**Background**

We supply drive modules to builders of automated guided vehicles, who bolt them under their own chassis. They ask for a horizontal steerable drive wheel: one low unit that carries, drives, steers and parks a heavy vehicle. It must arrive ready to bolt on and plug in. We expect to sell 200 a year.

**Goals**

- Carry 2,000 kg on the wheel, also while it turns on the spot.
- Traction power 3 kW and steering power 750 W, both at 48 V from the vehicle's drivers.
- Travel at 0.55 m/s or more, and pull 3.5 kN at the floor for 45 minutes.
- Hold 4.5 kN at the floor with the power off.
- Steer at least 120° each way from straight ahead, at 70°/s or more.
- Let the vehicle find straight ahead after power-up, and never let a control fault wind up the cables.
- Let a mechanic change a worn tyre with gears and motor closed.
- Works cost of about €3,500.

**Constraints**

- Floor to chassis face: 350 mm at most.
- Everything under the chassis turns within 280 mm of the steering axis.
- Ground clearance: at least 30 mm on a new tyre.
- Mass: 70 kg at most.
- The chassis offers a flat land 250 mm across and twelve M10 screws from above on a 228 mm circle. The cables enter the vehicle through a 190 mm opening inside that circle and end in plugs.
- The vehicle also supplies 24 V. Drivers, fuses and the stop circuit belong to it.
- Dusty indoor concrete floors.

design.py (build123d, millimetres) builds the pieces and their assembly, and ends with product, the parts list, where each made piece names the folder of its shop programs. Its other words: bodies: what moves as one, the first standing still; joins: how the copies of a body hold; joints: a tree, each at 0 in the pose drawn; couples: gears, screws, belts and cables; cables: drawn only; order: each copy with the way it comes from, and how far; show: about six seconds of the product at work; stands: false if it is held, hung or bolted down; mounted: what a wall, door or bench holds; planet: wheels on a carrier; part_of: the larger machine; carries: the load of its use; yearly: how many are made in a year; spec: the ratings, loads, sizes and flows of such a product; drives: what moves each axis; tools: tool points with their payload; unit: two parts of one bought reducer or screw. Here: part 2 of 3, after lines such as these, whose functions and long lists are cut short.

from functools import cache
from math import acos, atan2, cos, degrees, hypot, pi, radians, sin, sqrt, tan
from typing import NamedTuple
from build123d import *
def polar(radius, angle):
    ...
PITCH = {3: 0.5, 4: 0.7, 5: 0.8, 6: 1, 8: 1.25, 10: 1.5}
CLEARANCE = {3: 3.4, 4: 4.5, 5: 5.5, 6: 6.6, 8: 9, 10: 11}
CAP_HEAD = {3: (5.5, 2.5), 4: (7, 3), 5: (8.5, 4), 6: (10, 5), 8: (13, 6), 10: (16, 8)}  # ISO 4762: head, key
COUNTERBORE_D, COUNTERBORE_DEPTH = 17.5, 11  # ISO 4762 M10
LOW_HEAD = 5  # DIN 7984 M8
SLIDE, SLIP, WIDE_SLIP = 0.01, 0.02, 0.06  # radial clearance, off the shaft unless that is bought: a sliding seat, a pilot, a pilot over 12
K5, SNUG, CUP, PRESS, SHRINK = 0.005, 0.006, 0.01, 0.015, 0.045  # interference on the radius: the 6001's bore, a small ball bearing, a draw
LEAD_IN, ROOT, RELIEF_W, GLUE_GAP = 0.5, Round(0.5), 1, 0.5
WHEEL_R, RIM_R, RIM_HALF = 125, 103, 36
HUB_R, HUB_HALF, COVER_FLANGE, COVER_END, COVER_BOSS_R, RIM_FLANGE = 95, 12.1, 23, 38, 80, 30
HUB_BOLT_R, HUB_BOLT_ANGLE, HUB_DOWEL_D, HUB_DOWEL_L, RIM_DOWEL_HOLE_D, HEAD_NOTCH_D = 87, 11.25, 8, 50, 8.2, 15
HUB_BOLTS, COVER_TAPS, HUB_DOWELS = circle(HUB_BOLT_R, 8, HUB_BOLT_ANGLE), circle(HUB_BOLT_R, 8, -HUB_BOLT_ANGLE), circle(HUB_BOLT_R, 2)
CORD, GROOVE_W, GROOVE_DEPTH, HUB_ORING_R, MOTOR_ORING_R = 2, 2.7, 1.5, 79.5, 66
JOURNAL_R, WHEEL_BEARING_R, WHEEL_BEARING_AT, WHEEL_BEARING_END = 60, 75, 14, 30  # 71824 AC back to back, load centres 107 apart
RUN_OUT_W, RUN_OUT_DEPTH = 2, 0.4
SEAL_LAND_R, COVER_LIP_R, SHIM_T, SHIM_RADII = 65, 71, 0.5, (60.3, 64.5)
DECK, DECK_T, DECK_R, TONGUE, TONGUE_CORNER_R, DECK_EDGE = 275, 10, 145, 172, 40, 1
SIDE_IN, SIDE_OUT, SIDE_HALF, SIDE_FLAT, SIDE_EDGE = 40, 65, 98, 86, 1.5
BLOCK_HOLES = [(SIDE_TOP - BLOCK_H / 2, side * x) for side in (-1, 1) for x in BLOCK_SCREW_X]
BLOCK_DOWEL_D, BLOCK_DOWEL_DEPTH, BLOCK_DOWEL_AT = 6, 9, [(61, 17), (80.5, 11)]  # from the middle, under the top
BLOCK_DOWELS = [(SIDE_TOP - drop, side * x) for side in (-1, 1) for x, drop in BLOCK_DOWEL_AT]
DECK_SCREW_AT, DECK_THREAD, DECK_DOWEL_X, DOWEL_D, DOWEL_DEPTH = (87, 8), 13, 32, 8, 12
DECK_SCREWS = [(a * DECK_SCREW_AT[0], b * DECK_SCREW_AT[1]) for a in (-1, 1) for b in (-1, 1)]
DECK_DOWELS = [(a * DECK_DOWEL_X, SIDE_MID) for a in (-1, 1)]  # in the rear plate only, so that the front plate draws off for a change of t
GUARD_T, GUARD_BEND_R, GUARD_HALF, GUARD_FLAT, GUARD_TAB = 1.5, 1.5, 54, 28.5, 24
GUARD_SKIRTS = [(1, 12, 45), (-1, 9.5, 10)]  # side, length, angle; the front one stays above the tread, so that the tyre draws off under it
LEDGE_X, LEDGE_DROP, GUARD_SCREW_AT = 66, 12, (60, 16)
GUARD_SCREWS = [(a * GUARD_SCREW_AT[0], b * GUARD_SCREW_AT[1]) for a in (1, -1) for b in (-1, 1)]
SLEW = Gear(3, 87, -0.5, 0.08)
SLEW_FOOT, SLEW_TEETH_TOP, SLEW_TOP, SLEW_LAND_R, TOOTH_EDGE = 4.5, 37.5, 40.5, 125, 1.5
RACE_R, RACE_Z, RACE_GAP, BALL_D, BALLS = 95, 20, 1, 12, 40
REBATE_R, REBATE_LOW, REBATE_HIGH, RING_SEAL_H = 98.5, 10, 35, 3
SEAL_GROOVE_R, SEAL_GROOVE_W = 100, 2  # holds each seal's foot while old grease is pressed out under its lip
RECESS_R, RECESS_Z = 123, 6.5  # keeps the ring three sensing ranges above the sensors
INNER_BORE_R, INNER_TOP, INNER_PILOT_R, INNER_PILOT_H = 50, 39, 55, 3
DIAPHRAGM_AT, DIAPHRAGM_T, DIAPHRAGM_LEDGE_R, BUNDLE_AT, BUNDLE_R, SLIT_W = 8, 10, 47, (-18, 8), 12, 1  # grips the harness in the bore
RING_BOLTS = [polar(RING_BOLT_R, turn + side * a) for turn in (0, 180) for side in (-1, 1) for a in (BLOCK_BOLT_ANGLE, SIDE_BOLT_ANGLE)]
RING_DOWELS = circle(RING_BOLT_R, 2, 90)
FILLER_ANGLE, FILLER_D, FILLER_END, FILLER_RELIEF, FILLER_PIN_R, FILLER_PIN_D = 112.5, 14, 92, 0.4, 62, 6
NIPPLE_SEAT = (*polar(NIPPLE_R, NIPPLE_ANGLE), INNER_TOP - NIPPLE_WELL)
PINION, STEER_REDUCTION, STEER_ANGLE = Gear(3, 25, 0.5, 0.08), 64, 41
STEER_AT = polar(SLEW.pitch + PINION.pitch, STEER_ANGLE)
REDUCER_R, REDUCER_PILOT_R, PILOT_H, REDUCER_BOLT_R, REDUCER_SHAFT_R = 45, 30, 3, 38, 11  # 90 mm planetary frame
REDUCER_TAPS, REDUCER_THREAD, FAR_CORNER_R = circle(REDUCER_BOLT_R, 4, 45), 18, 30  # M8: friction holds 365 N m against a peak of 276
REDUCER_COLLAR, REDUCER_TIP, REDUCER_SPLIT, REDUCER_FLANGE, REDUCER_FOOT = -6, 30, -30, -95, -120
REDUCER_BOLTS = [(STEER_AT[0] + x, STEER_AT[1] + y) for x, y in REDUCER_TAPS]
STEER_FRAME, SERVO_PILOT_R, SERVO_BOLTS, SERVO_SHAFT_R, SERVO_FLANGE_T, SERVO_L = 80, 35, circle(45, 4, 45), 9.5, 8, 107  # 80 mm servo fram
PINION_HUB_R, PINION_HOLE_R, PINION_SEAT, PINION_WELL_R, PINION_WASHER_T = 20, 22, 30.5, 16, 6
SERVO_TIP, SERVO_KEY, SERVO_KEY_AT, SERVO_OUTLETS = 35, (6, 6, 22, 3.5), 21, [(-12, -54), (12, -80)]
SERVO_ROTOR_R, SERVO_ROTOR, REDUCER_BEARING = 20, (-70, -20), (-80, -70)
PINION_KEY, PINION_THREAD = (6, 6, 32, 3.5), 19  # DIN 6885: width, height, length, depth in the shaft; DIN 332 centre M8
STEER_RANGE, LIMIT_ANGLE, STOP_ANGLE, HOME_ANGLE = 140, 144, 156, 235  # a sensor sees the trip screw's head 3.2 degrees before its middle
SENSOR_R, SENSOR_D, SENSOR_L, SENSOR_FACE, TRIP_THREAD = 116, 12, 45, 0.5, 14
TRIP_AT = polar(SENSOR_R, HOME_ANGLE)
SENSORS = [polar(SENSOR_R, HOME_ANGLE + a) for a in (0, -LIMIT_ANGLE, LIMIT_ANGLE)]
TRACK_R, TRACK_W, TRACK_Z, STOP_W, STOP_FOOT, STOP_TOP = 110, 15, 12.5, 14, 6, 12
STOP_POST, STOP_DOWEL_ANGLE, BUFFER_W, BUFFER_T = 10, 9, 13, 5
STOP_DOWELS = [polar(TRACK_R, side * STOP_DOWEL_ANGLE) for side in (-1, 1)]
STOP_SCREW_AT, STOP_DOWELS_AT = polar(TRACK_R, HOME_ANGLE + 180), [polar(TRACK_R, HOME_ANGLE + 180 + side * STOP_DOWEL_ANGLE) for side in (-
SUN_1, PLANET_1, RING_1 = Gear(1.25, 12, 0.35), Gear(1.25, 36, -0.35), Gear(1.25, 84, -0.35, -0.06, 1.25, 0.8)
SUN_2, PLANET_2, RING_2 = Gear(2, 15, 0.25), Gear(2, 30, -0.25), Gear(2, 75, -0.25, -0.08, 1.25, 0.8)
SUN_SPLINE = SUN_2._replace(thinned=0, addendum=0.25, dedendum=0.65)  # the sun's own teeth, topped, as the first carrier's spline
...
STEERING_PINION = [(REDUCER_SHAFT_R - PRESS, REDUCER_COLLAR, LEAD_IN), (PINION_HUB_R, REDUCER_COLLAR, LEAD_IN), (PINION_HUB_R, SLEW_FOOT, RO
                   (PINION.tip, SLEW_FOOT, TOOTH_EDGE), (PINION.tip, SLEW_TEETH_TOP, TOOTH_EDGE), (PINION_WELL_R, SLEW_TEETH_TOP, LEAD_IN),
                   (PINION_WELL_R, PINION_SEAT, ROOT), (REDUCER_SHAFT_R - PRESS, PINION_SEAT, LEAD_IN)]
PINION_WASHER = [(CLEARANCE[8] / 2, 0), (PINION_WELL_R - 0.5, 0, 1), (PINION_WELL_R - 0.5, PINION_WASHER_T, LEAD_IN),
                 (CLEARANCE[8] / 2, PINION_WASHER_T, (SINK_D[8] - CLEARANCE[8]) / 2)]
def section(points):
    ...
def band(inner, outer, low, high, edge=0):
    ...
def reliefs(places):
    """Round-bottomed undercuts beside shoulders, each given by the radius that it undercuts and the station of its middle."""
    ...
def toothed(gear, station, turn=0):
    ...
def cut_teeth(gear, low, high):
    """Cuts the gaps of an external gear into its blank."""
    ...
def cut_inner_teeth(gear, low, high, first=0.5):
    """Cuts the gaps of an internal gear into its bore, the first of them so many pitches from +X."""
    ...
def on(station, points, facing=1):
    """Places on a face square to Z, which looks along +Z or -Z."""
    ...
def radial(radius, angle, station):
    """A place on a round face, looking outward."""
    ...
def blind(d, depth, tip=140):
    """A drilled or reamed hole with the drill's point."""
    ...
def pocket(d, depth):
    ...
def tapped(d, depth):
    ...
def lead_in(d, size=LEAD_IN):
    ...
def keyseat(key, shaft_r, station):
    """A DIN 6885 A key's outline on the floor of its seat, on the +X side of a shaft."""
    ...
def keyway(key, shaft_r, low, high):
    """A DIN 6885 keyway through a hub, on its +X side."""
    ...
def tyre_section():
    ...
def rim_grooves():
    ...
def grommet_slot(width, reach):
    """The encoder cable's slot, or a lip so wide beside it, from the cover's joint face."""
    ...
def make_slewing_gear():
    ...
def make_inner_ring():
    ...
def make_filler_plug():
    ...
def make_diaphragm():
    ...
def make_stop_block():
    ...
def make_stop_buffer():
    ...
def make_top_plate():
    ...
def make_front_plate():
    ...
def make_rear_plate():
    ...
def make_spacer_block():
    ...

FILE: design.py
def make_tyre_guard():
    with BuildPart() as piece:
        with BuildSketch(Plane.YZ):
            with BuildLine():
                for level in (0, GUARD_T):
                    Line((-GUARD_FLAT, level), (GUARD_FLAT, level))
                for side, length, angle in GUARD_SKIRTS:
                    inner = JernArc((side * GUARD_FLAT, 0), (side, 0), GUARD_BEND_R, -side * angle)
                    outer = JernArc((side * GUARD_FLAT, GUARD_T), (side, 0), GUARD_BEND_R + GUARD_T, -side * angle)
                    skirt = (inner % 1) * length
                    Polyline(inner @ 1, inner @ 1 + skirt, outer @ 1 + skirt, outer @ 1)
            make_face()
        extrude(amount=GUARD_HALF, both=True)
        Box(2 * LEDGE_X - 1, 2 * GUARD_TAB, GUARD_T, align=(Align.CENTER, Align.CENTER, Align.MIN))
        with Locations(GUARD_SCREWS):
            Hole(CLEARANCE[4] / 2)
    return piece.part


# ---- Wheel
def make_tyre():
    with BuildPart() as piece:
        revolve(tyre_section())
        revolve(rim_grooves())
    return piece.part


def make_rim():
    with BuildPart() as piece:
        revolve(section(RIM))
        revolve(rim_grooves(), mode=Mode.SUBTRACT)
        for places, d in ((COVER_TAPS, CLEARANCE[8]), (HUB_BOLTS, HEAD_NOTCH_D), (HUB_DOWELS, RIM_DOWEL_HOLE_D)):
            with Locations(on(RIM_FLANGE, places)):
                pocket(d, RIM_FLANGE - COVER_FLANGE)
    return piece.part


def hub_holes(bolts):
    with Locations(bolts):
        Hole(CLEARANCE[8] / 2, COVER_END)
    with Locations(HUB_DOWELS):
        Hole(HUB_DOWEL_D / 2, COVER_END)


def make_hub_cover():
    with BuildPart() as piece:
        revolve(section(HUB_COVER))
        revolve(band(COVER_LIP_R, WHEEL_BEARING_R + RUN_OUT_DEPTH, WHEEL_BEARING_AT, WHEEL_BEARING_AT + RUN_OUT_W), mode=Mode.SUBTRACT)
        revolve(band(HUB_ORING_R - GROOVE_W / 2, HUB_ORING_R + GROOVE_W / 2, HUB_HALF, HUB_HALF + GROOVE_DEPTH), mode=Mode.SUBTRACT)
        hub_holes(HUB_BOLTS)
        with Locations(COVER_TAPS):
            Hole(8 / 2, COVER_END)
    return piece.part


def make_output_ring_gear():
    with BuildPart() as piece:
        revolve(section(OUTPUT_RING_GEAR))
        hub_holes(COVER_TAPS)
        cut_inner_teeth(RING_2, -HUB_HALF, HUB_HALF)
    return piece.part


def make_shim():
    with BuildPart() as piece:
        revolve(band(*SHIM_RADII, 0, SHIM_T))
    return piece.part


# ---- Hub gearing
def pin_seat(d):
    """A second-stage pin's hole: drilled under size, and reamed to just short of the drill's point."""
    blind(PIN_2_D - 0.5, PIN_2_DEPTH)
    pocket(d, PIN_2_DEPTH - 0.5)
    lead_in(d)


def make_fixed_carrier():
    with BuildPart() as piece:
        revolve(section(FIXED_CARRIER))
        revolve(reliefs(CARRIER_RELIEFS), mode=Mode.SUBTRACT)
        with Locations(on(-CARRIER_FACE, PINS_2, -1)):
            pocket(2 * PLANET_ROOM_R, 2 * CARRIER_FACE)
        with Locations(on(CARRIER_FACE, PINS_2, -1)):
            pin_seat(PIN_2_D - 2 * PRESS)
        with Locations(on(CARRIER_END, CARRIER_BOLTS)):
            tapped(10, CARRIER_THREAD)
        with Locations(on(-CARRIER_FACE, POST_BOLTS, -1)):
            tapped(10, POST_THREAD)
    return piece.part


def make_motor_spigot():
    with BuildPart() as piece:
        revolve(section(MOTOR_SPIGOT))
        revolve(reliefs(SPIGOT_RELIEFS), mode=Mode.SUBTRACT)
        revolve(band(MOTOR_ORING_R - GROOVE_W / 2, MOTOR_ORING_R + GROOVE_W / 2, SPIGOT_END - GROOVE_DEPTH, SPIGOT_END), mode=Mode.SUBTRACT)
        with Locations(on(CARRIER_FACE, PINS_2, -1)):
            pin_seat(PIN_2_D + 2 * PRESS)
        with Locations(on(WEB_AT - 1, POST_BOLTS)):
            CounterBoreHole(CLEARANCE[10] / 2, COUNTERBORE_D / 2, WEB_AT - 1 - POST_HEAD_AT)
        with Locations(on(WEB_AT - 1, OIL_WAYS)):
            pocket(OIL_WAY_D, WEB_AT - CARRIER_FACE)
        with Locations(on(SPIGOT_END, SPIGOT_BOLTS)):
            CounterBoreHole(CLEARANCE[8] / 2, SPIGOT_HEAD_D / 2, SPIGOT_END - SPIGOT_HEAD_AT)
        for places, d in ((MOTOR_BOLTS, 8), ([SPIGOT_DOWEL], DOWEL_D)):
            with Locations(on(SPIGOT_END, places)):
                pocket(d, SPIGOT_END - SIDE_OUT)
        with Locations([radial(SPIGOT_SEAT_R, a, RING_1_PIN_AT) for a in RING_1_PIN_ANGLES]):
            pocket(RING_1_PIN_D, SPIGOT_SEAT_R - RING_1_R + 1)
        with Locations([radial(FLANGE_R, a, PORT_AT) for a in PORTS]):
            pocket(PORT_D, PORT_THREAD)
            pocket(PORT_D - PORT_PITCH, FLANGE_R - SPIGOT_MOUTH_R + 1)
    return piece.part


def make_first_ring_gear():
    with BuildPart() as piece:
        revolve(section(FIRST_RING_GEAR))
        with Locations([radial(RING_1_R + SHRINK, a, RING_1_PIN_AT) for a in RING_1_PIN_ANGLES]):
            blind(RING_1_PIN_D, RING_1_PIN_DEPTH, tip=118)
        cut_inner_teeth(RING_1, STAGE_1_AT, STAGE_1_END)
    return piece.part


def make_first_planet():
    with BuildPart() as piece:
        revolve(section(FIRST_PLANET))
        cut_teeth(PLANET_1, 0, PLANET_1_W)
    return piece.part


def make_second_planet():
    with BuildPart() as piece:
        revolve(section(SECOND_PLANET))
        cut_teeth(PLANET_2, 0, PLANET_2_W)
    return piece.part


def make_planet_pin():
    with BuildPart() as piece:
        revolve(section(PLANET_PIN))
        revolve(reliefs(PIN_RELIEFS), mode=Mode.SUBTRACT)
    return piece.part


def make_second_planet_pin():
    with BuildPart() as piece:
        revolve(section(SECOND_PLANET_PIN))
    return piece.part


def make_second_sun():
    with BuildPart() as piece:
        revolve(section(SECOND_SUN))
        cut_teeth(SUN_2, -HUB_HALF, SHAFT_WASHER_AT)
    return piece.part


def make_first_carrier():
    with BuildPart() as piece:
        revolve(section(FIRST_CARRIER))
        with Locations(on(STAGE_1_AT, PINS_1)):
            pocket(PIN_1_D - 2 * PRESS, STAGE_1_AT - WEB_AT)
            lead_in(PIN_1_D - 2 * PRESS)
        cut_inner_teeth(SUN_SPLINE, WEB_AT, STAGE_1_AT, first=0)
    return piece.part


def make_sun_shaft():
    with BuildPart() as piece:
        revolve(section(SUN_SHAFT))
        revolve(reliefs(SUN_RELIEFS), mode=Mode.SUBTRACT)
        revolve(band(CLIP_R, SHAFT_R, -HUB_END - CLIP_GROOVE, -HUB_END), mode=Mode.SUBTRACT)
        extrude(keyseat(HUB_KEY, SHAFT_R, -HUB_KEY_AT), amount=HUB_KEY[1], mode=Mode.SUBTRACT)
        cut_teeth(SUN_1, SUN_1_AT, SPLINE_END)
    return piece.part


# ---- Traction motor and brake housing
def make_rotor_shaft():
    with BuildPart() as piece:
        revolve(section(ROTOR_SHAFT))
        revolve(reliefs(FRONT_RELIEFS + REAR_RELIEFS), mode=Mode.SUBTRACT)
        extrude(keyseat(ROTOR_KEY, ROTOR_SEAT_R, ROTOR_KEY_AT), amount=ROTOR_KEY[1], mode=Mode.SUBTRACT)
        cut_inner_teeth(SOCKET, SOCKET_AT, SOCKET_END, first=0)
    return piece.part


def make_motor_housing():
    with BuildPart() as piece:
        revolve(section(MOTOR_HOUSING))
        for station in FINS:
            revolve(band(MOTOR_R, FLANGE_R, station, station + FIN_GAP), mode=Mode.SUBTRACT)
        for station in RIBS:
            revolve(band(MOTOR_R - RIB_DEPTH, MOTOR_R, station, station + FIN_GAP), mode=Mode.SUBTRACT)
        with BuildSketch(Plane.XY.offset(MOTOR_HEAD_AT)):
            with Locations([Rot(0, 0, a) * Pos(FIN_NOTCH_R, 0) for a in MOTOR_BOLT_ANGLES]):
                SlotOverall(2 * FIN_NOTCH_W, FIN_NOTCH_W, align=(Align.MIN, Align.CENTER))
        extrude(amount=MOTOR_FLANGE_END - MOTOR_HEAD_AT, mode=Mode.SUBTRACT)
        with Locations(on(MOTOR_HEAD_AT, MOTOR_BOLTS)):
            pocket(CLEARANCE[8], MOTOR_HEAD_AT - SPIGOT_END)
        with Locations(on(MOTOR_END, SHIELD_BOLTS)):
            tapped(4, SHIELD_THREAD)
        with Locations(radial(MOTOR_R, STATOR_PIN_ANGLE, STATOR_PIN_AT)):
            pocket(STATOR_PIN_D, MOTOR_R - STATOR_R + 1)
    return piece.part


def make_end_shield():
    with BuildPart() as piece:
        revolve(section(END_SHIELD))
        with Locations(on(SHIELD_FLANGE, SHIELD_BOLTS)):
            Hole(CLEARANCE[4] / 2)
        with Locations(on(SHIELD_END, GLANDS)):
            pocket(GLAND_D, SHIELD_END - SHIELD_AT)
        with Locations(on(SHIELD_BOSS, CAP_BOLTS)):
            tapped(3, CAP_THREAD)
        with Locations(on(ENCODER_AT, ENCODER_BOLTS)):
            pocket(3, CAP_THREAD)
        with Locations(polar(THERMISTOR_R, THERMISTOR_ANGLE)):
            Hole(THERMISTOR_HOLE_D / 2, ENCODER_END)
    return piece.part


def make_encoder_cover():
    with BuildPart() as piece:
        revolve(section(ENCODER_COVER))
        with Locations(on(SHIELD_BOSS + CAP_FLANGE_T, CAP_BOLTS)):
            pocket(CLEARANCE[3], CAP_FLANGE_T)
        extrude(grommet_slot(GROMMET_W, SHIELD_BOSS_R), amount=GROMMET_AT + GROMMET_W / 2 - SHIELD_BOSS, mode=Mode.SUBTRACT)
    return piece.part

def make_brake_housing():
    with BuildPart() as piece:
        revolve(section(BRAKE_HOUSING))
        revolve(band(HOUSING_R - HOUSING_LINE_DEPTH, HOUSING_R, HOUSING_LINE, HOUSING_LINE + HOUSING_LINE_W), mode=Mode.SUBTRACT)
        with Locations(on(HOUSING_END, CARRIER_BOLTS)):
            CounterBoreHole(CLEARANCE[10] / 2, COUNTERBORE_D / 2, COUNTERBORE_DEPTH)
        with Locations(on(HOUSING_END, BRAKE_BOLTS)):
            tapped(5, BRAKE_THREAD)
    return piece.part


# ---- Steering pinion
def make_steering_pinion():
    with BuildPart() as piece:
        revolve(section(STEERING_PINION))
        keyway(PINION_KEY, REDUCER_SHAFT_R, REDUCER_COLLAR, PINION_SEAT)
        cut_teeth(PINION, SLEW_FOOT, SLEW_TEETH_TOP)
    return piece.part


def make_pinion_washer():
    with BuildPart() as piece:
        revolve(section(PINION_WASHER))
    return piece.part


# ---- Bought: standard parts
def hex_socket(across, station, depth):
    with BuildSketch(Plane.XY.offset(station)) as sketch:
        RegularPolygon(across / 2, 6, major_radius=False)
    extrude(sketch.sketch, amount=-depth, mode=Mode.SUBTRACT)


@cache
def make_cap_screw(d, length):
    head, key = CAP_HEAD[d]
    with BuildPart() as piece:
        revolve(section([(0, -length), (d / 2, -length, min(0.6, 0.12 * d)), (d / 2, 0), (head / 2, 0), (head / 2, d, d / 10), (0, d)]))
        hex_socket(key, d, 0.55 * d)
    return piece.part


def make_trip_screw():
    with BuildPart() as piece:
        revolve(section([(0, -12), (4, -12, 0.6), (4, 0), (6.5, 0), (6.5, LOW_HEAD, LEAD_IN), (0, LOW_HEAD)]))
        hex_socket(5, LOW_HEAD, 3.8)
    return piece.part


@cache
def make_countersunk_screw(d, length):
    with BuildPart() as piece:
        revolve(section([(0, -length), (d / 2, -length, d / 10), (d / 2, -0.62 * d), (1.12 * d, 0), (0, 0)]))
        hex_socket(d / 2 + 1, 0, 0.43 * d)
    return piece.part


def make_set_screw(d, length):
    with BuildPart() as piece:
        revolve(section([(0, -length), (d / 2, -length, d / 6), (d / 2, 0), (0, 0)]))
        hex_socket(d / 2, 0, 0.4 * d)
    return piece.part


def make_breather():
    with BuildPart() as piece:
        revolve(section([(1.5, -8), (PORT_D / 2, -8, 0.6), (PORT_D / 2, 1), (5, 1), (5, 11, 1), (0, 11), (0, 6), (1.5, 6)]))
        hex_socket(4, 11, 3.5)
        with Locations((0, 0, 4)):
            Cylinder(1, 12, rotation=(0, 90, 0), mode=Mode.SUBTRACT)
    return piece.part


@cache
def make_pin(d, length, bore=0):
    with BuildPart() as piece:
        revolve(band(bore / 2, d / 2, 0, length, d / 10))
    return piece.part


@cache
def make_sleeve(bore, d, length):
    """A washer, bush, needle bearing or spring, as a plain tube."""
    with BuildPart() as piece:
        revolve(band(bore / 2, d / 2, 0, length))
    return piece.part


def make_key(key):
    width, height, length, _ = key
    with BuildPart() as piece:
        extrude(keyseat(key, key[3], 0), amount=height)
    return piece.part


def make_e_clip():
    with BuildPart() as piece:
        with BuildSketch():
            Circle(9.25)
            Circle(CLIP_R, mode=Mode.SUBTRACT)
            Rectangle(10, 7.63, align=(Align.MAX, Align.CENTER), mode=Mode.SUBTRACT)
        extrude(amount=CLIP_T)
    return piece.part


@cache
def make_bearing_inner(bore, d, width):
    shoulder = bore / 2 + 0.16 * (d - bore)
    with BuildPart() as piece:
        revolve(section([(bore / 2, 0, 0.3), (shoulder, 0), (shoulder, width), (bore / 2, width, 0.3)]))
        with Locations((0, 0, width / 2)):
            Torus((bore + d) / 4, 0.15 * (d - bore) + 0.02, mode=Mode.SUBTRACT)
    return piece.part


@cache
def make_bearing_outer(bore, d, width):
    """The outer ring with the balls' room, whose sides stand back."""
    inner, ring = bore / 2 + 0.16 * (d - bore) + 0.1, d / 2 - 0.16 * (d - bore)
    with BuildPart() as piece:
        revolve(section([(inner, 0.5), (ring, 0.5), (ring, 0), (d / 2, 0, 0.3), (d / 2, width, 0.3), (ring, width), (ring, width - 0.5), (inner, width - 0.5)]))
        with Locations((0, 0, width / 2)):
            Torus((bore + d) / 4, 0.15 * (d - bore))
    return piece.part


@cache
def make_lip_seal(shaft, d, width):
    """DIN 3760: the open side on z = 0."""
    lip, case = shaft / 2 - 0.1, d / 2
    with BuildPart() as piece:
        revolve(section([(case - 1.5, 0), (case, 0, 0.3), (case, width, 0.3), (lip + 1, width), (lip + 1, 4), (lip, 2.7), (lip, 2.3), (lip + 1, 1.5), (lip + 2.5, 1.5),
                         (lip + 2.5, width - 1.5), (case - 1.5, width - 1.5)]))
    return piece.part


@cache
def make_o_ring(radius):
    with BuildPart() as piece:
        Torus(radius, CORD / 2)
    return piece.part


def make_ball():
    with BuildPart() as piece:
        Sphere(BALL_D / 2)
    return piece.part


def make_ball_spacer():
    with BuildPart() as piece:
        revolve(section([(0, -1.4), (1.5, -1.4), (5.5, -0.9), (5.5, 0.9), (1.5, 1.4), (0, 1.4)]))
    return piece.part


def make_ring_seal():
    lip = RACE_R - RACE_GAP - 0.1
    with BuildPart() as piece:
        revolve(section([(lip + 2.5, 0), (SEAL_GROOVE_R, 0, LEAD_IN), (SEAL_GROOVE_R, SEAL_GROOVE_W), (REBATE_R, SEAL_GROOVE_W), (REBATE_R, RING_SEAL_H),
                         (lip, RING_SEAL_H), (lip, RING_SEAL_H - 0.8), (lip + 2.5, RING_SEAL_H - 1.5)]))
    return piece.part


def make_grease_nipple():
    with BuildPart() as piece:
        revolve(section([(1, -5), (3, -5, LEAD_IN), (3, 3), (2.3, 5), (2.3, 7), (3.25, 8.5), (3.25, 9.5), (2, 11.5), (1, 11.5)]))
        with BuildSketch():
            RegularPolygon(3.5, 6, major_radius=False)
            Circle(1, mode=Mode.SUBTRACT)
        extrude(amount=3)
    return piece.part


def make_gland():
    with BuildPart() as piece:
        revolve(section([(3.55, -8), (GLAND_D / 2, -8), (GLAND_D / 2, 3.5), (7.6, 3.5), (7.6, 5.5), (10.6, 5.5), (10.6, 19), (7.6, 25), (3.55, 25)]))
        with BuildSketch():
            RegularPolygon(9.5, 6, major_radius=False)
            Circle(3.55, mode=Mode.SUBTRACT)
        extrude(amount=3.5)
    return piece.part


def make_grommet(d, reach, flange):
    with BuildPart() as piece:
        revolve(section([(3.05, -reach), (d / 2, -reach), (d / 2, 0), (d / 2 + 1.5, 0), (d / 2 + 1.5, flange, 1), (3.05, flange)]))
    return piece.part


def make_encoder_grommet():
    flange, top, wall = SHIELD_BOSS + CAP_FLANGE_T, GROMMET_AT + GROMMET_W / 2, CAP_BORE_R + CAP_WALL
    with BuildPart() as piece:
        revolve(section([(CAP_BORE_R, SHIELD_BOSS), (SHIELD_BOSS_R, SHIELD_BOSS), (SHIELD_BOSS_R, flange), (wall, flange), (wall, top), (CAP_BORE_R, top)]))
        extrude(grommet_slot(GROMMET_W, SHIELD_BOSS_R), amount=top - SHIELD_BOSS, mode=Mode.INTERSECT)
        revolve(band(CAP_BORE_R - GROMMET_LIP, CAP_BORE_R, flange, top))
        extrude(grommet_slot(GROMMET_W + 2 * GROMMET_LIP, SHIELD_BOSS_R), amount=top - SHIELD_BOSS, mode=Mode.INTERSECT)
        with Locations(radial(SHIELD_BOSS_R, GROMMET_ANGLE, GROMMET_AT)):
            pocket(ENCODER_CABLE_D + 0.1, SHIELD_BOSS_R - ENCODER_R)
    return piece.part


def make_sensor():
    with BuildPart() as piece:
        revolve(section([(0, -SENSOR_L - 2), (3.5, -SENSOR_L - 2, 1), (3.5, -SENSOR_L), (SENSOR_D / 2, -SENSOR_L, LEAD_IN), (SENSOR_D / 2, 0, LEAD_IN), (0, 0)]))
    return piece.part


def make_sensor_nut():
    with BuildPart() as piece:
        with BuildSketch():
            RegularPolygon(8.5, 6, major_radius=False)
            Circle(SENSOR_D / 2, mode=Mode.SUBTRACT)
        extrude(amount=4)
    return piece.part


# ---- Bought: frameless motor and encoder
def make_stator():
    with BuildPart() as piece:
        revolve(band(STATOR_BORE_R, STATOR_R + SHRINK, STACK_AT, STACK_END, LEAD_IN))
        with BuildSketch(Plane.XY.offset(STACK_AT)):
            with PolarLocations(STATOR_BORE_R, 12, 15):
                Rectangle(5, 2.5)
        extrude(amount=STACK_END - STACK_AT, mode=Mode.SUBTRACT)
        revolve(band(STATOR_BORE_R + 3, WINDING_R, STACK_AT - END_TURNS, STACK_END + END_TURNS, 2))
        with Locations(radial(STATOR_R + 1, STATOR_PIN_ANGLE, STATOR_PIN_AT)):
            pocket(STATOR_PIN_D, STATOR_PIN_DEPTH + 1)
    return piece.part


def make_rotor():
    with BuildPart() as piece:
        revolve(band(ROTOR_SEAT_R, ROTOR_R, STACK_AT, STACK_END))
        with BuildSketch(Plane.XY.offset(STACK_AT)):
            with PolarLocations(ROTOR_R, 10):
                Rectangle(8, 3)
        extrude(amount=STACK_END - STACK_AT, mode=Mode.SUBTRACT)
        keyway(ROTOR_KEY, ROTOR_SEAT_R, STACK_AT, STACK_END)
    return piece.part


def make_encoder():
    with BuildPart() as piece:
        revolve(section([(ENCODER_HUB_R + 0.05, ENCODER_AT), (ENCODER_R, ENCODER_AT), (ENCODER_R, ENCODER_END, 1), (ENCODER_HUB_R + 0.05, ENCODER_END)]))
        with Locations(radial(ENCODER_R, SET_SCREW_ANGLE, SET_SCREW_AT)):
            pocket(CLEARANCE[3], ENCODER_R)
        with Locations(radial(ENCODER_R - 1, THERMISTOR_ANGLE, TERMINAL_AT)):
            Box(6, 6, 5.2, align=(Align.CENTER, Align.MIN, Align.MIN))
        with Locations(on(ENCODER_END, ENCODER_BOLTS)):
            CounterBoreHole(CLEARANCE[3] / 2, 3.1, ENCODER_END - ENCODER_AT - 3)
    return piece.part


def make_encoder_hub():
    with BuildPart() as piece:
        revolve(band(SHAFT_TAIL_R, ENCODER_HUB_R, ENCODER_AT, SHAFT_TAIL))
        with Locations(radial(ENCODER_HUB_R, SET_SCREW_ANGLE, SET_SCREW_AT)):
            pocket(3, ENCODER_HUB_R)
    return piece.part


# ---- Bought: spring-applied brake
def cut_reliefs(low, high):
    with BuildSketch(Plane.XY.offset(low)) as sketch:
        for direction, distance, end in BRAKE_RELIEFS:
            with Locations(Rot(0, 0, direction) * Pos(distance, end)):
                RectangleRounded(20, 60, 3, align=(Align.MIN, Align.MAX))
    extrude(sketch.sketch, amount=high - low, mode=Mode.SUBTRACT)


def make_brake_flange():
    with BuildPart() as piece:
        revolve(section([(BRAKE_BORE_R - 1, HOUSING_END - 2), (BRAKE_PILOT_R - SLIP, HOUSING_END - 2, LEAD_IN), (BRAKE_PILOT_R - SLIP, HOUSING_END),
                         (BRAKE_FLANGE_R, HOUSING_END), (BRAKE_FLANGE_R, DISC_AT, LEAD_IN), (BRAKE_R, DISC_AT), (BRAKE_R, ARMATURE_AT - 0.4),
                         (DISC_R + 1, ARMATURE_AT - 0.4), (DISC_R + 1, DISC_AT), (BRAKE_BORE_R - 1, DISC_AT)]))
        cut_reliefs(DISC_AT, ARMATURE_AT)
        with Locations(on(ARMATURE_AT, BRAKE_BOLTS)):
            CounterBoreHole(CLEARANCE[5] / 2, 4, ARMATURE_AT - DISC_AT)
        with Locations(on(DISC_AT, [polar(53.5, direction) for direction, *_ in BRAKE_RELIEFS])):
            pocket(3.5, DISC_AT - HOUSING_END)
    return piece.part


def make_brake_armature():
    with BuildPart() as piece:
        revolve(band(BRAKE_BORE_R, BRAKE_R, ARMATURE_AT, MAGNET_AT - AIR_GAP, 0.3))
        cut_reliefs(ARMATURE_AT, MAGNET_AT)
        with Locations(on(MAGNET_AT, BRAKE_BOLTS)):
            Hole(4.1)
    return piece.part


def make_brake_magnet():
    face = BRAKE_FACE + BRAKE_BOSS_H
    with BuildPart() as piece:
        revolve(section([(BRAKE_BORE_R, MAGNET_AT), (BRAKE_R, MAGNET_AT, 0.3), (BRAKE_R, BRAKE_FACE, 0.4), (BRAKE_BOSS_R + 0.8, BRAKE_FACE), (BRAKE_BOSS_R + 0.8, BRAKE_FACE - 0.5),
                         (BRAKE_BOSS_R, BRAKE_FACE - 0.5), (BRAKE_BOSS_R, face, 0.3), (BRAKE_BORE_R, face, 0.3)]))
        revolve(band(*COIL_RADII, MAGNET_AT, COIL_END), mode=Mode.SUBTRACT)
        cut_reliefs(MAGNET_AT, BRAKE_FACE)
        with Locations(on(BRAKE_FACE, BRAKE_BOLTS)):
            CounterBoreHole(CLEARANCE[5] / 2, 4.4, BRAKE_FACE - BRAKE_HEAD_AT)
        with Locations(on(MAGNET_AT, BRAKE_SPRINGS, -1)):
            pocket(7.4, COIL_END - MAGNET_AT)
        with Locations(radial(BRAKE_R, BRAKE_LEAD_ANGLE, BRAKE_LEAD_AT)):
            pocket(8, BRAKE_R - COIL_RADII[1] + 1)
    return piece.part


def make_brake_coil():
    with BuildPart() as piece:
        revolve(band(*COIL_RADII, MAGNET_AT + 0.5, COIL_END))
    return piece.part


def make_brake_disc():
    with BuildPart() as piece:
        revolve(band(0, DISC_R, DISC_AT + END_PLAY, ARMATURE_AT - END_PLAY))
        extrude(toothed(SPLINE._replace(thinned=-0.06, addendum=0.8, dedendum=0.6), DISC_AT), amount=ARMATURE_AT - DISC_AT, dir=(0, 0, 1), mode=Mode.SUBTRACT)
    return piece.part


def make_brake_hub():
    with BuildPart() as piece:
        revolve(section([(SHAFT_R, HUB_AT), (8.5, HUB_AT), (8.5, HOUSING_END - 2), (SPLINE.tip, HOUSING_END - 2), (SPLINE.tip, SPLINE_TOP, LEAD_IN),
                         (HUB_BOSS_R, SPLINE_TOP), (HUB_BOSS_R, HUB_END, LEAD_IN), (SHAFT_R, HUB_END)]))
        keyway(HUB_KEY, SHAFT_R, HUB_AT, HUB_END)
        cut_teeth(SPLINE, HOUSING_END - 2, SPLINE_TOP)
    return piece.part


def make_brake_cap():
    face = BRAKE_FACE + BRAKE_BOSS_H
    with BuildPart() as piece:
        revolve(section([(BRAKE_BORE_R - 1.5, face - 6), (BRAKE_BORE_R, face - 6, LEAD_IN), (BRAKE_BORE_R, face + 0.3, 0.3), (0, face + 0.3), (0, face - 1.5), (BRAKE_BORE_R - 1.5, face - 1.5)]))
    return piece.part


# ---- Bought: steering reducer and servo motor
def make_reducer():
    with BuildPart() as piece:
        revolve(section([(0, REDUCER_FLANGE), (REDUCER_R, REDUCER_FLANGE, 5), (REDUCER_R, -DECK_T, 1), (REDUCER_PILOT_R - SLIP, -DECK_T),
                         (REDUCER_PILOT_R - SLIP, PILOT_H - DECK_T, LEAD_IN), (0, PILOT_H - DECK_T)]))
        with BuildSketch(Plane.XY.offset(REDUCER_FOOT)):
            RectangleRounded(STEER_FRAME, STEER_FRAME, 8)
        extrude(amount=REDUCER_FLANGE - REDUCER_FOOT)
        Hole(15.05)
        revolve(band(0, 20.05, REDUCER_BEARING[0] - END_PLAY, REDUCER_BEARING[1] + END_PLAY), mode=Mode.SUBTRACT)
        with Locations(on(REDUCER_FOOT, [(0, 0)], -1)):
            pocket(2 * SERVO_PILOT_R, PILOT_H + 0.5)
        with Locations(on(-DECK_T, REDUCER_TAPS)):
            pocket(8, REDUCER_THREAD)
        with Locations(on(REDUCER_FOOT, SERVO_BOLTS, -1)):
            pocket(5, 15)
    return piece.part


def make_reducer_output():
    with BuildPart() as piece:
        revolve(section([(0, REDUCER_SPLIT), (15, REDUCER_SPLIT), (15, REDUCER_COLLAR), (REDUCER_SHAFT_R, REDUCER_COLLAR), (REDUCER_SHAFT_R, REDUCER_TIP, 1), (0, REDUCER_TIP)]))
        extrude(keyseat(PINION_KEY, REDUCER_SHAFT_R, (REDUCER_COLLAR + REDUCER_TIP) / 2), amount=PINION_KEY[1], mode=Mode.SUBTRACT)
        with Locations((0, 0, REDUCER_TIP)):
            pocket(8, PINION_THREAD)
    return piece.part


def make_reducer_input():
    with BuildPart() as piece:
        revolve(band(0, 15, REDUCER_FOOT + 5, REDUCER_SPLIT - 0.5))
        revolve(band(0, 20, *REDUCER_BEARING))
        with Locations(on(REDUCER_FOOT, [(0, 0)], -1)):
            pocket(2 * SERVO_SHAFT_R, SERVO_TIP + 1)
        keyway(SERVO_KEY, SERVO_SHAFT_R, REDUCER_FOOT, REDUCER_FOOT + SERVO_TIP + 1)
    return piece.part


def make_steering_motor():
    with BuildPart() as piece:
        with BuildSketch():
            RectangleRounded(STEER_FRAME, STEER_FRAME, 8)
        extrude(amount=-SERVO_L)
        with BuildSketch(Plane.XY.offset(-SERVO_FLANGE_T)):
            with PolarLocations(50, 4, 45):
                RectangleRounded(21, 30, 5)
        extrude(amount=-SERVO_L, mode=Mode.SUBTRACT)
        Cylinder(SERVO_PILOT_R - SLIP, PILOT_H, align=(Align.CENTER, Align.CENTER, Align.MIN))
        with Locations([(x, STEER_FRAME / 2, z) for x, z in SERVO_OUTLETS]):
            Box(22, 28, 22, align=(Align.CENTER, Align.CENTER, Align.MAX))
        with Locations((0, 0, PILOT_H)):
            pocket(2 * SERVO_SHAFT_R + 0.1, SERVO_L - 10)
        revolve(band(0, SERVO_ROTOR_R + 0.5, SERVO_ROTOR[0] - END_PLAY, SERVO_ROTOR[1] + END_PLAY), mode=Mode.SUBTRACT)
        with Locations(SERVO_BOLTS):
            pocket(CLEARANCE[5], SERVO_FLANGE_T)
    return piece.part


def make_steering_motor_shaft():
    with BuildPart() as piece:
        revolve(band(0, SERVO_SHAFT_R, 13.1 - SERVO_L, SERVO_TIP, 1))
        revolve(band(0, SERVO_ROTOR_R, *SERVO_ROTOR))
        extrude(keyseat(SERVO_KEY, SERVO_SHAFT_R, SERVO_KEY_AT), amount=SERVO_KEY[1], mode=Mode.SUBTRACT)
    return piece.part


# ---- Bought: clip, plugs and marker ties; a plug's cable enters at its origin
def make_p_clip():
    with BuildPart() as piece:
        with BuildSketch(Plane.XZ):
            Circle(P_CLIP_R + P_CLIP_T)
            with Locations((0, P_CLIP_R)):
                Rectangle(P_CLIP_REACH + P_CLIP_W / 2, P_CLIP_T, align=(Align.MAX, Align.MIN))
            Circle(P_CLIP_R, mode=Mode.SUBTRACT)
        extrude(amount=P_CLIP_W / 2, both=True)
        with Locations((-P_CLIP_REACH, 0)):
            Hole(CLEARANCE[6] / 2)
    return piece.part


def make_power_plug():
    half = POWER_PLUG_W / 2
    with BuildPart() as piece:
        with BuildSketch():
            RectangleRounded(POWER_PLUG_W, POWER_PLUG_W, 1)
        extrude(amount=POWER_PLUG_L)
        with BuildSketch():
            with Locations((half, 0), (0, half)):
                Rectangle(2, 2)
        extrude(amount=POWER_PLUG_L - POWER_PLUG_NOSE)
        with BuildSketch():
            with Locations((-half, 0), (0, -half)):
                Rectangle(2.2, 2.2)
        extrude(amount=POWER_PLUG_L - POWER_PLUG_NOSE, mode=Mode.SUBTRACT)
        with BuildSketch(Plane.XY.offset(POWER_PLUG_L)):
            Rectangle(POWER_PLUG_W, half, align=(Align.CENTER, Align.MIN))
            Rectangle(POWER_PLUG_W - 3, half - 1.5, align=(Align.CENTER, Align.MIN), mode=Mode.SUBTRACT)
            Rectangle(POWER_PLUG_W - 3, half - 1.5, align=(Align.CENTER, Align.MAX))
        extrude(amount=-POWER_PLUG_NOSE, mode=Mode.SUBTRACT)
    return piece.part


@cache
def make_latch_plug(poles, pitch, thickness, length):
    with BuildPart() as piece:
        with BuildSketch():
            RectangleRounded(poles * pitch + 2, thickness, 0.8)
        extrude(amount=length)
        with Locations((0, thickness / 2, length / 2)):
            Box(3.5, 4, 0.6 * length)
        with Locations((0, 0, length)):
            with GridLocations(pitch, 0, poles, 1):
                pocket(0.7 * pitch, length / 2)
    return piece.part


def make_encoder_plug():
    with BuildPart() as piece:
        revolve(section([(0, 0), (3.5, 0), (4.5, 9), (4.5, 22), (5, 22, 0.3), (5, 30, 0.5), (3.5, 30), (3.5, 25), (0, 25)]))
        with Locations((3.5, 0, 27)):
            Box(1.5, 1, 5)
    return piece.part


@cache
def make_marker_tie(radius, flag_w, flag_h):
    with BuildPart() as piece:
        revolve(band(radius, radius + 0.8, -TIE_W / 2, TIE_W / 2))
        with Locations((radius + 0.4, 0, 0)):
            Box(2, 4, 4, align=(Align.MIN, Align.CENTER, Align.CENTER))
        with Locations((radius + 1.5, 0, 0)):
            Box(flag_w, 1, flag_h, align=(Align.MIN, Align.CENTER, Align.CENTER))
    return piece.part


# ---- Places
AXLE = (0, 0, WHEEL_R)
FRONT = Location(Plane(AXLE, x_dir=(0, 0, 1), z_dir=(0, -1, 0)))  # stations toward the brake
REAR = Location(Plane(AXLE, x_dir=(0, 0, 1), z_dir=(0, 1, 0)))  # stations toward the motor
SIDES = (FRONT, REAR)
TOP = Pos(0, 0, DECK)
STEER = TOP * Pos(*STEER_AT)
OUTPUT = STEER * Rot(0, 0, STEER_ANGLE + 180 - (180 - SLEW.teeth * STEER_ANGLE) / PINION.teeth)
SERVO = STEER * Pos(0, 0, REDUCER_FOOT)
STOP = TOP * Rot(0, 0, HOME_ANGLE + 180)
BALL_STEP = 360 / BALLS


def planet_places(pins, gear, station):
    """Each planet turns a gap toward its sun."""
    return [REAR * Pos(x, y, station) * Rot(0, 0, a + 180 / gear.teeth) for (x, y), a in zip(pins, PLANET_ANGLES)]


FIRST_PLANETS = planet_places(PINS_1, PLANET_1, STAGE_1_AT + THRUST_T + END_PLAY)
SECOND_PLANETS = planet_places(PINS_2, PLANET_2, -PLANET_2_W / 2)


def copies(frame, places, piece):
    return [frame * place * piece for place in places]


def station(at, facing=1):
    return on(at, [(0, 0)], facing)[0]


def route(frame, start, way):
    """A cable's corners: those where it leaves its terminal, which are given in that piece's frame, and then its way."""
    return [(frame * place).position for place in start] + [Vector(corner) for corner in way]


def end_of(corners):
    return Location(Plane(corners[-1], z_dir=corners[-1] - corners[-2], x_dir=(corners[-1] - corners[-2]).cross(Vector(0, 1, 0))))


PHASES = [route(REAR, [Pos(*gland, at) for at in (STACK_END + END_TURNS, SHIELD_END, PHASE_LOOP)], way) for gland, way in zip(GLANDS, PHASE_WAYS)]
SERVO_LEADS = [[Pos(x, STEER_FRAME / 2 + 7, z + rise) for rise in (0, 48)] for x, z in SERVO_OUTLETS]
SERVO_CABLE = route(SERVO, SERVO_LEADS[0], SERVO_WAY)
ENCODER_CABLES = [route(REAR, [radial(r, GROMMET_ANGLE, GROMMET_AT) for r in (ENCODER_R, CAP_BORE_R + CAP_WALL, CAP_BORE_R + 12)], ENCODER_WAYS[0]),
                  route(SERVO, SERVO_LEADS[1], ENCODER_WAYS[1])]
THERMISTOR_LEAD = route(REAR, [radial(r, THERMISTOR_ANGLE, at) for r, at in (
    (STATOR_BORE_R + 1.5, THERMISTOR_AT + 3), (STATOR_BORE_R + 1.5, SHIELD_AT - 4), (THERMISTOR_R + 10, SHIELD_AT - 4), (THERMISTOR_R, SHIELD_AT - 4),
    (THERMISTOR_R, SHIELD_AT + 5), (THERMISTOR_R, TERMINAL_AT))], [])
BRAKE_CABLE = route(FRONT, [radial(r, BRAKE_LEAD_ANGLE, BRAKE_LEAD_AT) for r in (COIL_RADII[1], BRAKE_R, BRAKE_R + 6)], BRAKE_WAY)
BRAKE_CORES = [route(Location(), [Pos(BRAKE_WAY[-1]) * Pos(side, 0, 0)], [(x + 1.5 * side, y, z) for x, y, z in BRAKE_TAIL]) for side in (-1, 1)]
SENSOR_CABLES = [route(TOP, [Pos(*spot, SENSOR_FACE - SENSOR_L - drop) for drop in (2, 11)], way) for spot, way in zip(SENSORS, SENSOR_WAYS)]

if __name__ == "__main__":
    wheel_bearing, drive_bearing, motor_bearing, end_bearing = (120, 150, 16), (25, 47, 12), (20, 42, 12), (12, 28, 8)
    assembly = Compound(children=[
        TOP * make_slewing_gear(),  # Slewing gear-1
        TOP * make_inner_ring(),  # Inner ring-1
        *copies(TOP, [radial(RACE_R, FILLER_ANGLE + BALL_STEP * k, RACE_Z) for k in range(BALLS)], make_ball()),  # Ball
        *copies(TOP, [radial(RACE_R, FILLER_ANGLE + BALL_STEP * (k + 0.5), RACE_Z) * Rot(0, 90, 0) for k in range(BALLS)], make_ball_spacer()),  # Ball spacer
        TOP * radial(0, FILLER_ANGLE, RACE_Z) * make_filler_plug(),  # Filler plug-1
        TOP * Pos(*polar(FILLER_PIN_R, FILLER_ANGLE), INNER_TOP - 36) * make_pin(FILLER_PIN_D, 36, 3.6),  # Filler pin-1
        *copies(TOP, [station(REBATE_HIGH), station(REBATE_LOW, -1)], make_ring_seal()),  # Ring seal
        TOP * Pos(NIPPLE_SEAT) * make_grease_nipple(),  # Grease nipple-1
        *copies(TOP, on(RECESS_Z, [TRIP_AT], -1), make_trip_screw()),  # Trip screw
        TOP * station(DIAPHRAGM_AT) * make_diaphragm(),  # Diaphragm-1
        STOP * make_stop_block(),  # Stop block-1
        *copies(STOP, [station(STOP_FOOT), station(STOP_FOOT + BUFFER_T, -1)], make_stop_buffer()),  # Stop buffer
        *copies(STOP, on(1 - DECK_T, STOP_DOWELS), make_pin(DOWEL_D, 14)),  # Stop dowel
        *copies(TOP, on(-DECK_T, [STOP_SCREW_AT], -1), make_cap_screw(8, 20)),  # Stop screw
        *copies(TOP, on(INNER_TOP - COUNTERBORE_DEPTH, RING_BOLTS), make_cap_screw(10, 55)),  # Ring screw
        *copies(TOP, on(-DECK_T, RING_DOWELS), make_pin(DOWEL_D, 20, 5)),  # Ring dowel
        TOP * make_top_plate(),  # Top plate-1
        *copies(TOP, on(0, DECK_SCREWS), make_countersunk_screw(6, 20)),  # Top plate screw
        *copies(TOP, on(0, REDUCER_BOLTS), make_countersunk_screw(8, 25)),  # Reducer screw
        *copies(TOP, on(-21, DECK_DOWELS), make_pin(DOWEL_D, 20)),  # Top plate dowel
        *copies(TOP, on(SENSOR_FACE, SENSORS), make_sensor()),  # Sensor
        *copies(TOP, on(-DECK_T, SENSORS, -1), make_sensor_nut()),  # Sensor nut
        FRONT * make_front_plate(),  # Front plate-1
        REAR * make_rear_plate(),  # Rear plate-1
        *copies(TOP, [Pos(0, 0, -DECK_T) * Rot(0, 0, a) for a in (0, 180)], make_spacer_block()),  # Spacer block
        *[side * place * make_cap_screw(6, 35) for side in SIDES for place in on(SIDE_OUT, BLOCK_HOLES)],  # Block screw
        *[side * place * make_pin(BLOCK_DOWEL_D, 16) for side in SIDES for place in on(SIDE_IN - 8, BLOCK_DOWELS)],  # Block dowel
        TOP * station(-DECK_T - LEDGE_DROP) * make_tyre_guard(),  # Tyre guard-1
        *copies(TOP, on(GUARD_T - DECK_T - LEDGE_DROP, GUARD_SCREWS), make_cap_screw(4, 10)),  # Guard screw
        FRONT * make_tyre(),  # Tyre-1
        FRONT * make_rim(),  # Rim-1
        *copies(Location(), SIDES, make_hub_cover()),  # Hub cover
        REAR * make_output_ring_gear(),  # Output ring gear-1
        *copies(FRONT, on(COVER_FLANGE, HUB_BOLTS), make_cap_screw(8, 45)),  # Hub screw
        *copies(FRONT, on(RIM_FLANGE, COVER_TAPS), make_cap_screw(8, 16)),  # Rim screw
        *copies(FRONT, on(RIM_FLANGE - 1 - HUB_DOWEL_L, HUB_DOWELS), make_pin(HUB_DOWEL_D, HUB_DOWEL_L, 5)),  # Rim dowel
        *[side * station(HUB_HALF + GROOVE_DEPTH - CORD / 2) * make_o_ring(HUB_ORING_R) for side in SIDES],  # Hub O-ring
        *[side * station(WHEEL_BEARING_AT) * make_bearing_inner(*wheel_bearing) for side in SIDES],  # Wheel bearing inner
        *[side * station(WHEEL_BEARING_AT) * make_bearing_outer(*wheel_bearing) for side in SIDES],  # Wheel bearing outer
        *[side * station(WHEEL_BEARING_END) * make_lip_seal(130, 150, 8) for side in SIDES],  # Hub seal
        REAR * station(WHEEL_BEARING_END) * make_shim(),  # Shim-1
        FRONT * make_fixed_carrier(),  # Fixed carrier-1
        *copies(FRONT, on(HOUSING_END - COUNTERBORE_DEPTH, CARRIER_BOLTS), make_cap_screw(10, 45)),  # Carrier screw

        *copies(REAR, on(POST_HEAD_AT, POST_BOLTS), make_cap_screw(10, 25)),  # Post screw
        FRONT * station(CARRIER_END - SHAFT_SEAL_W) * make_lip_seal(15, 2 * CARRIER_SEAL_R, SHAFT_SEAL_W),  # Carrier seal-1
        FRONT * station(CARRIER_FACE) * make_sleeve(15.1, 2 * SUN_WASHER_R, THRUST_T),  # Sun washer-1
        *copies(REAR, on(-PIN_2_L / 2, PINS_2), make_second_planet_pin()),  # Second planet pin
        *copies(Location(), SECOND_PLANETS, make_second_planet()),  # Second planet
        *[place * station((PLANET_2_W - NEEDLE_2_W) / 2) * make_sleeve(PIN_2_D + 0.04, 2 * NEEDLE_2_R, NEEDLE_2_W) for place in SECOND_PLANETS],  # Second needle bearing
        *copies(REAR, on(-CARRIER_FACE, PINS_2) + on(CARRIER_FACE - THRUST_T, PINS_2), make_sleeve(PIN_2_D + 0.1, 35, THRUST_T)),  # Second thrust washer
        REAR * make_motor_spigot(),  # Motor spigot-1
        *copies(REAR, on(SPIGOT_HEAD_AT, SPIGOT_BOLTS), make_cap_screw(8, 25)),  # Spigot screw
        *copies(REAR, on(SIDE_OUT - 11, [SPIGOT_DOWEL]), make_pin(DOWEL_D, 20)),  # Spigot dowel
        REAR * make_first_ring_gear(),  # First ring gear-1
        *copies(REAR, [radial(RING_1_R - 2.5, a, RING_1_PIN_AT) for a in RING_1_PIN_ANGLES], make_pin(RING_1_PIN_D, 8, 3)),  # Ring gear pin
        REAR * radial(FLANGE_R - 0.2, FILL_ANGLE, PORT_AT) * make_set_screw(PORT_D, 8),  # Fill plug-1
        REAR * radial(FLANGE_R - 0.2, DRAIN_ANGLE, PORT_AT) * make_set_screw(PORT_D, 8),  # Drain plug-1
        REAR * radial(FLANGE_R, BREATHER_ANGLE, PORT_AT) * make_breather(),  # Breather-1
        REAR * station(SPIGOT_END - GROOVE_DEPTH + CORD / 2) * make_o_ring(MOTOR_ORING_R),  # Motor O-ring-1
        REAR * make_second_sun(),  # Second sun-1
        REAR * make_first_carrier(),  # First carrier-1
        *copies(REAR, on(0, PINS_1), make_planet_pin()),  # Planet pin
        *copies(Location(), FIRST_PLANETS, make_first_planet()),  # First planet
        *copies(Location(), FIRST_PLANETS, make_sleeve(PIN_1_D + 0.04, 2 * NEEDLE_1_R, PLANET_1_W)),  # First needle bearing
        *copies(REAR, on(STAGE_1_AT, PINS_1) + on(STAGE_1_END - THRUST_T, PINS_1), make_sleeve(PIN_1_D + 0.1, 26, THRUST_T)),  # First thrust washer
        REAR * station(SHAFT_WASHER_AT) * make_sleeve(15.1, 2 * SUN_WASHER_R, THRUST_T),  # Shaft washer-1
        REAR * make_sun_shaft(),  # Sun shaft-1
        REAR * make_rotor_shaft(),  # Rotor shaft-1
        REAR * make_motor_housing(),  # Motor housing-1
        *copies(REAR, on(MOTOR_HEAD_AT, MOTOR_BOLTS), make_cap_screw(8, 16)),  # Motor screw
        REAR * station(MOTOR_SEAL_AT) * make_lip_seal(2 * DRIVE_JOURNAL_R, 2 * MOTOR_SEAL_R, SHAFT_SEAL_W),  # Motor seal-1
        REAR * make_stator(),  # Stator-1
        REAR * radial(STATOR_R - STATOR_PIN_DEPTH, STATOR_PIN_ANGLE, STATOR_PIN_AT) * make_pin(STATOR_PIN_D, 10, 2.4),  # Stator pin-1
        REAR * Pos(*polar(STATOR_BORE_R + 1.5, THERMISTOR_ANGLE), THERMISTOR_AT - 3) * make_pin(3, 6),  # Thermistor-1
        REAR * make_rotor(),  # Rotor-1
        REAR * Pos(ROTOR_SEAT_R - ROTOR_KEY[3], 0, ROTOR_KEY_AT) * make_key(ROTOR_KEY),  # Rotor key-1
        REAR * station(FRONT_BEARING_AT) * make_bearing_inner(*drive_bearing),  # Drive bearing inner-1
        REAR * station(FRONT_BEARING_AT) * make_bearing_outer(*drive_bearing),  # Drive bearing outer-1
        REAR * station(SHIELD_AT) * make_bearing_inner(*motor_bearing),  # Motor bearing inner-1
        REAR * station(SHIELD_AT) * make_bearing_outer(*motor_bearing),  # Motor bearing outer-1
        REAR * station(SHIELD_AT + MOTOR_BEARING_W) * make_sleeve(35, 41.5, WAVE_T),  # Wave spring-1
        REAR * make_end_shield(),  # End shield-1
        *copies(REAR, on(SHIELD_FLANGE, SHIELD_BOLTS), make_cap_screw(4, 12)),  # Shield screw
        *copies(REAR, on(SHIELD_END, GLANDS), make_gland()),  # Gland
        REAR * make_encoder(),  # Encoder-1
        REAR * make_encoder_hub(),  # Encoder hub-1
        REAR * radial(SHAFT_TAIL_R - SLIP + 3, SET_SCREW_ANGLE, SET_SCREW_AT) * make_set_screw(3, 3),  # Encoder set screw-1
        REAR * make_encoder_cover(),  # Encoder cover-1
        *copies(REAR, on(ENCODER_AT + 3, ENCODER_BOLTS), make_cap_screw(3, 8)),  # Encoder screw
        *copies(REAR, on(SHIELD_BOSS + CAP_FLANGE_T, CAP_BOLTS), make_cap_screw(3, 10)),  # Cover screw
        REAR * make_encoder_grommet(),  # Encoder grommet-1
        FRONT * make_brake_housing(),  # Brake housing-1
        FRONT * station(END_BEARING_AT) * make_bearing_inner(*end_bearing),  # End bearing inner-1
        FRONT * station(END_BEARING_AT) * make_bearing_outer(*end_bearing),  # End bearing outer-1
        FRONT * Pos(SHAFT_R - HUB_KEY[3], 0, HUB_KEY_AT) * make_key(HUB_KEY),  # Hub key-1
        FRONT * make_brake_hub(),  # Brake hub-1
        FRONT * station(HUB_END) * make_e_clip(),  # Hub clip-1
        FRONT * make_brake_flange(),  # Brake flange-1
        FRONT * make_brake_disc(),  # Brake disc-1
        FRONT * make_brake_armature(),  # Brake armature-1
        FRONT * make_brake_magnet(),  # Brake magnet-1
        FRONT * make_brake_coil(),  # Brake coil-1
        *copies(FRONT, on(MAGNET_AT - AIR_GAP, BRAKE_SPRINGS), make_sleeve(4.4, 7, COIL_END - MAGNET_AT + AIR_GAP)),  # Brake spring
        *copies(FRONT, on(DISC_AT, BRAKE_BOLTS), make_sleeve(5.3, 8, MAGNET_AT - DISC_AT)),  # Brake spacer
        FRONT * make_brake_cap(),  # Brake cap-1
        FRONT * radial(BRAKE_R, BRAKE_LEAD_ANGLE, BRAKE_LEAD_AT) * make_grommet(8, 6, 4),  # Brake grommet-1
        *copies(FRONT, on(BRAKE_HEAD_AT, BRAKE_BOLTS), make_cap_screw(5, 35)),  # Brake screw
        STEER * make_reducer(),  # Reducer-1
        OUTPUT * make_reducer_output(),  # Reducer output-1
        STEER * make_reducer_input(),  # Reducer input-1
        SERVO * make_steering_motor(),  # Steering motor-1
        SERVO * make_steering_motor_shaft(),  # Steering motor shaft-1
        SERVO * Pos(SERVO_SHAFT_R - SERVO_KEY[3], 0, SERVO_KEY_AT) * make_key(SERVO_KEY),  # Servo key-1
        *copies(SERVO, on(-SERVO_FLANGE_T, SERVO_BOLTS, -1), make_cap_screw(5, 20)),  # Servo screw
        OUTPUT * Pos(REDUCER_SHAFT_R - PINION_KEY[3], 0, (REDUCER_COLLAR + REDUCER_TIP) / 2) * make_key(PINION_KEY),  # Pinion key-1
        OUTPUT * make_steering_pinion(),  # Steering pinion-1
        OUTPUT * station(PINION_SEAT) * make_pinion_washer(),  # Pinion washer-1
        OUTPUT * station(PINION_SEAT + PINION_WASHER_T) * make_countersunk_screw(8, 20),  # Pinion screw-1
        Pos(P_CLIP_AT) * make_p_clip(),  # Harness clip-1
        *copies(TOP, on(-DECK_T - P_CLIP_T, [P_CLIP_TAP], -1), make_cap_screw(6, 10)),  # Clip screw
        end_of(PHASES[0]) * make_power_plug(),  # Phase U plug-1
        end_of(PHASES[1]) * make_power_plug(),  # Phase V plug-1
        end_of(PHASES[2]) * make_power_plug(),  # Phase W plug-1
        end_of(SERVO_CABLE) * Rot(0, 0, 80) * make_latch_plug(3, 6, 9, 24),  # Servo plug-1
        *[end_of(corners) * make_encoder_plug() for corners in ENCODER_CABLES],  # Encoder plug
        end_of(route(Location(), [], BRAKE_TAIL)) * make_latch_plug(2, 4.2, 9, 20),  # Brake plug-1
        *[end_of(corners) * make_latch_plug(3, 2, 5, 14) for corners in SENSOR_CABLES],  # Sensor plug
        Pos(PHASE_TIE_AT) * Rot(0, 0, 170) * make_marker_tie(PHASE_TIE_R, 8, 21),  # Phase tie-1
        Pos(BRAKE_TIE_AT) * Rot(0, 0, -20) * make_marker_tie(BRAKE_CABLE_D / 2, 7, 18),  # Brake tie-1
    ])


def each(name, count, first=1):
    return [f"{name}-{k}" for k in range(first, first + count)]


def made(name, material, finish, **more):
    return {name: {"folder": name.lower().replace(" ", "_"), "material": material, "finish": finish, **more}}


def bought(what, finish, grams=None, **more):
    return {"bought": what, "finish": finish, **({"grams": grams} if grams else {}), **more}


def thread(d, start, end, male=False, pitch=None):
    return {"male": male, "d": d, "pitch": pitch or PITCH[d], "from": list(start), "to": list(end)}


def put(names, way=None, travel=60, **more):
    return {"put": [names] if isinstance(names, str) else names, **({"from": way, "travel": travel} if way else {}), **more}


def group(name, *steps):
    return {"group": name, "steps": list(steps)}


def hinge(name, parent, at=AXLE, axis=(0, 1, 0), **more):
    return {"name": name, "type": "hinge", "on": parent, "moves": name, "at": list(at), "axis": list(axis), **more}


def cable(d, finish, corners):
    """A cable that runs from end to end through the middle of each leg between its corners but the first and last."""
    legs = list(zip(corners, corners[1:]))
    spots = [corners[0], *((a + b) / 2 for a, b in legs[1:-1]), corners[-1]]
    return {"d": d, "finish": finish, "through": [["steering", list(spot), list((b - a).normalized())] for spot, (a, b) in zip(spots, legs)]}


def outward(frame, angle):
    return list((frame * radial(1, angle, 0)).position - frame.position)


UP, DOWN, BEHIND, BEFORE = [0, 0, 1], [0, 0, -1], [0, 1, 0], [0, -1, 0]
ALUMINIUM, C45, CRMO, CASE = "aluminium 6061-T6", "steel C45", "alloy steel 42CrMo4", "case-hardening steel 16MnCr5"
BLACK, STEEL, BRIGHT, PAINTED, RUBBER, PLATED = "blackened steel", "steel", "aluminium", "#1b1c20 paint", "black rubber", "#d3d0ae paint"
YELLOW, BLUE, RED, GREY = "#e6c92c plastic", "#3f74c4 plastic", "#c4202a plastic", "#a9a9a6 plastic"
POWER_PLUG = "single-pole power plug 75 A, 16x16x48, coded by colour"
BRAKE = "spring-applied brake 16 N m, 24 V 25 W"
MOTOR = "frameless brushless motor 125 x 70, 48 V 3000 W 72 A, 14.3 N m at 2000 rpm for 60 minutes (S2), with a PTC thermal protector of 150 C"
ENCODER = "hollow-shaft incremental encoder 42 mm, 2500 lines with commutation tracks, 5 V, with a terminal for the winding's thermistor"
REDUCER = "planetary reducer 90 mm frame, three stages, 64:1, 150 N m and 4.5 kN radial, twice that at peak"
SERVO_MOTOR = "servo motor 80 mm frame, 48 V 750 W 20 A, 2.4 N m at 3000 rpm for 60 minutes (S2), multi-turn absolute encoder"
WHEEL_BEARING = "angular contact ball bearing 71824 AC, 25 degrees, 120x150x16"
PORT = [thread(PORT_D, (0, 0, 0), (0, 0, -8), True, PORT_PITCH)]
BRAKE_PARTS = ["Brake flange-1", "Brake disc-1", "Brake armature-1", "Brake magnet-1", "Brake coil-1", *each("Brake spring", 4), *each("Brake spacer", 3), "Brake cap-1", "Brake grommet-1"]
PLUGS = ["Brake tie-1", *each("Sensor plug", 3), "Brake plug-1", "Phase tie-1", *each("Encoder plug", 2), "Servo plug-1", *(f"Phase {phase} plug-1" for phase in "UVW")]
DOWELS_OF_BLOCK = [each("Block dowel", 2, front) + each("Block dowel", 2, rear) for front, rear in ((1, 7), (3, 5))]
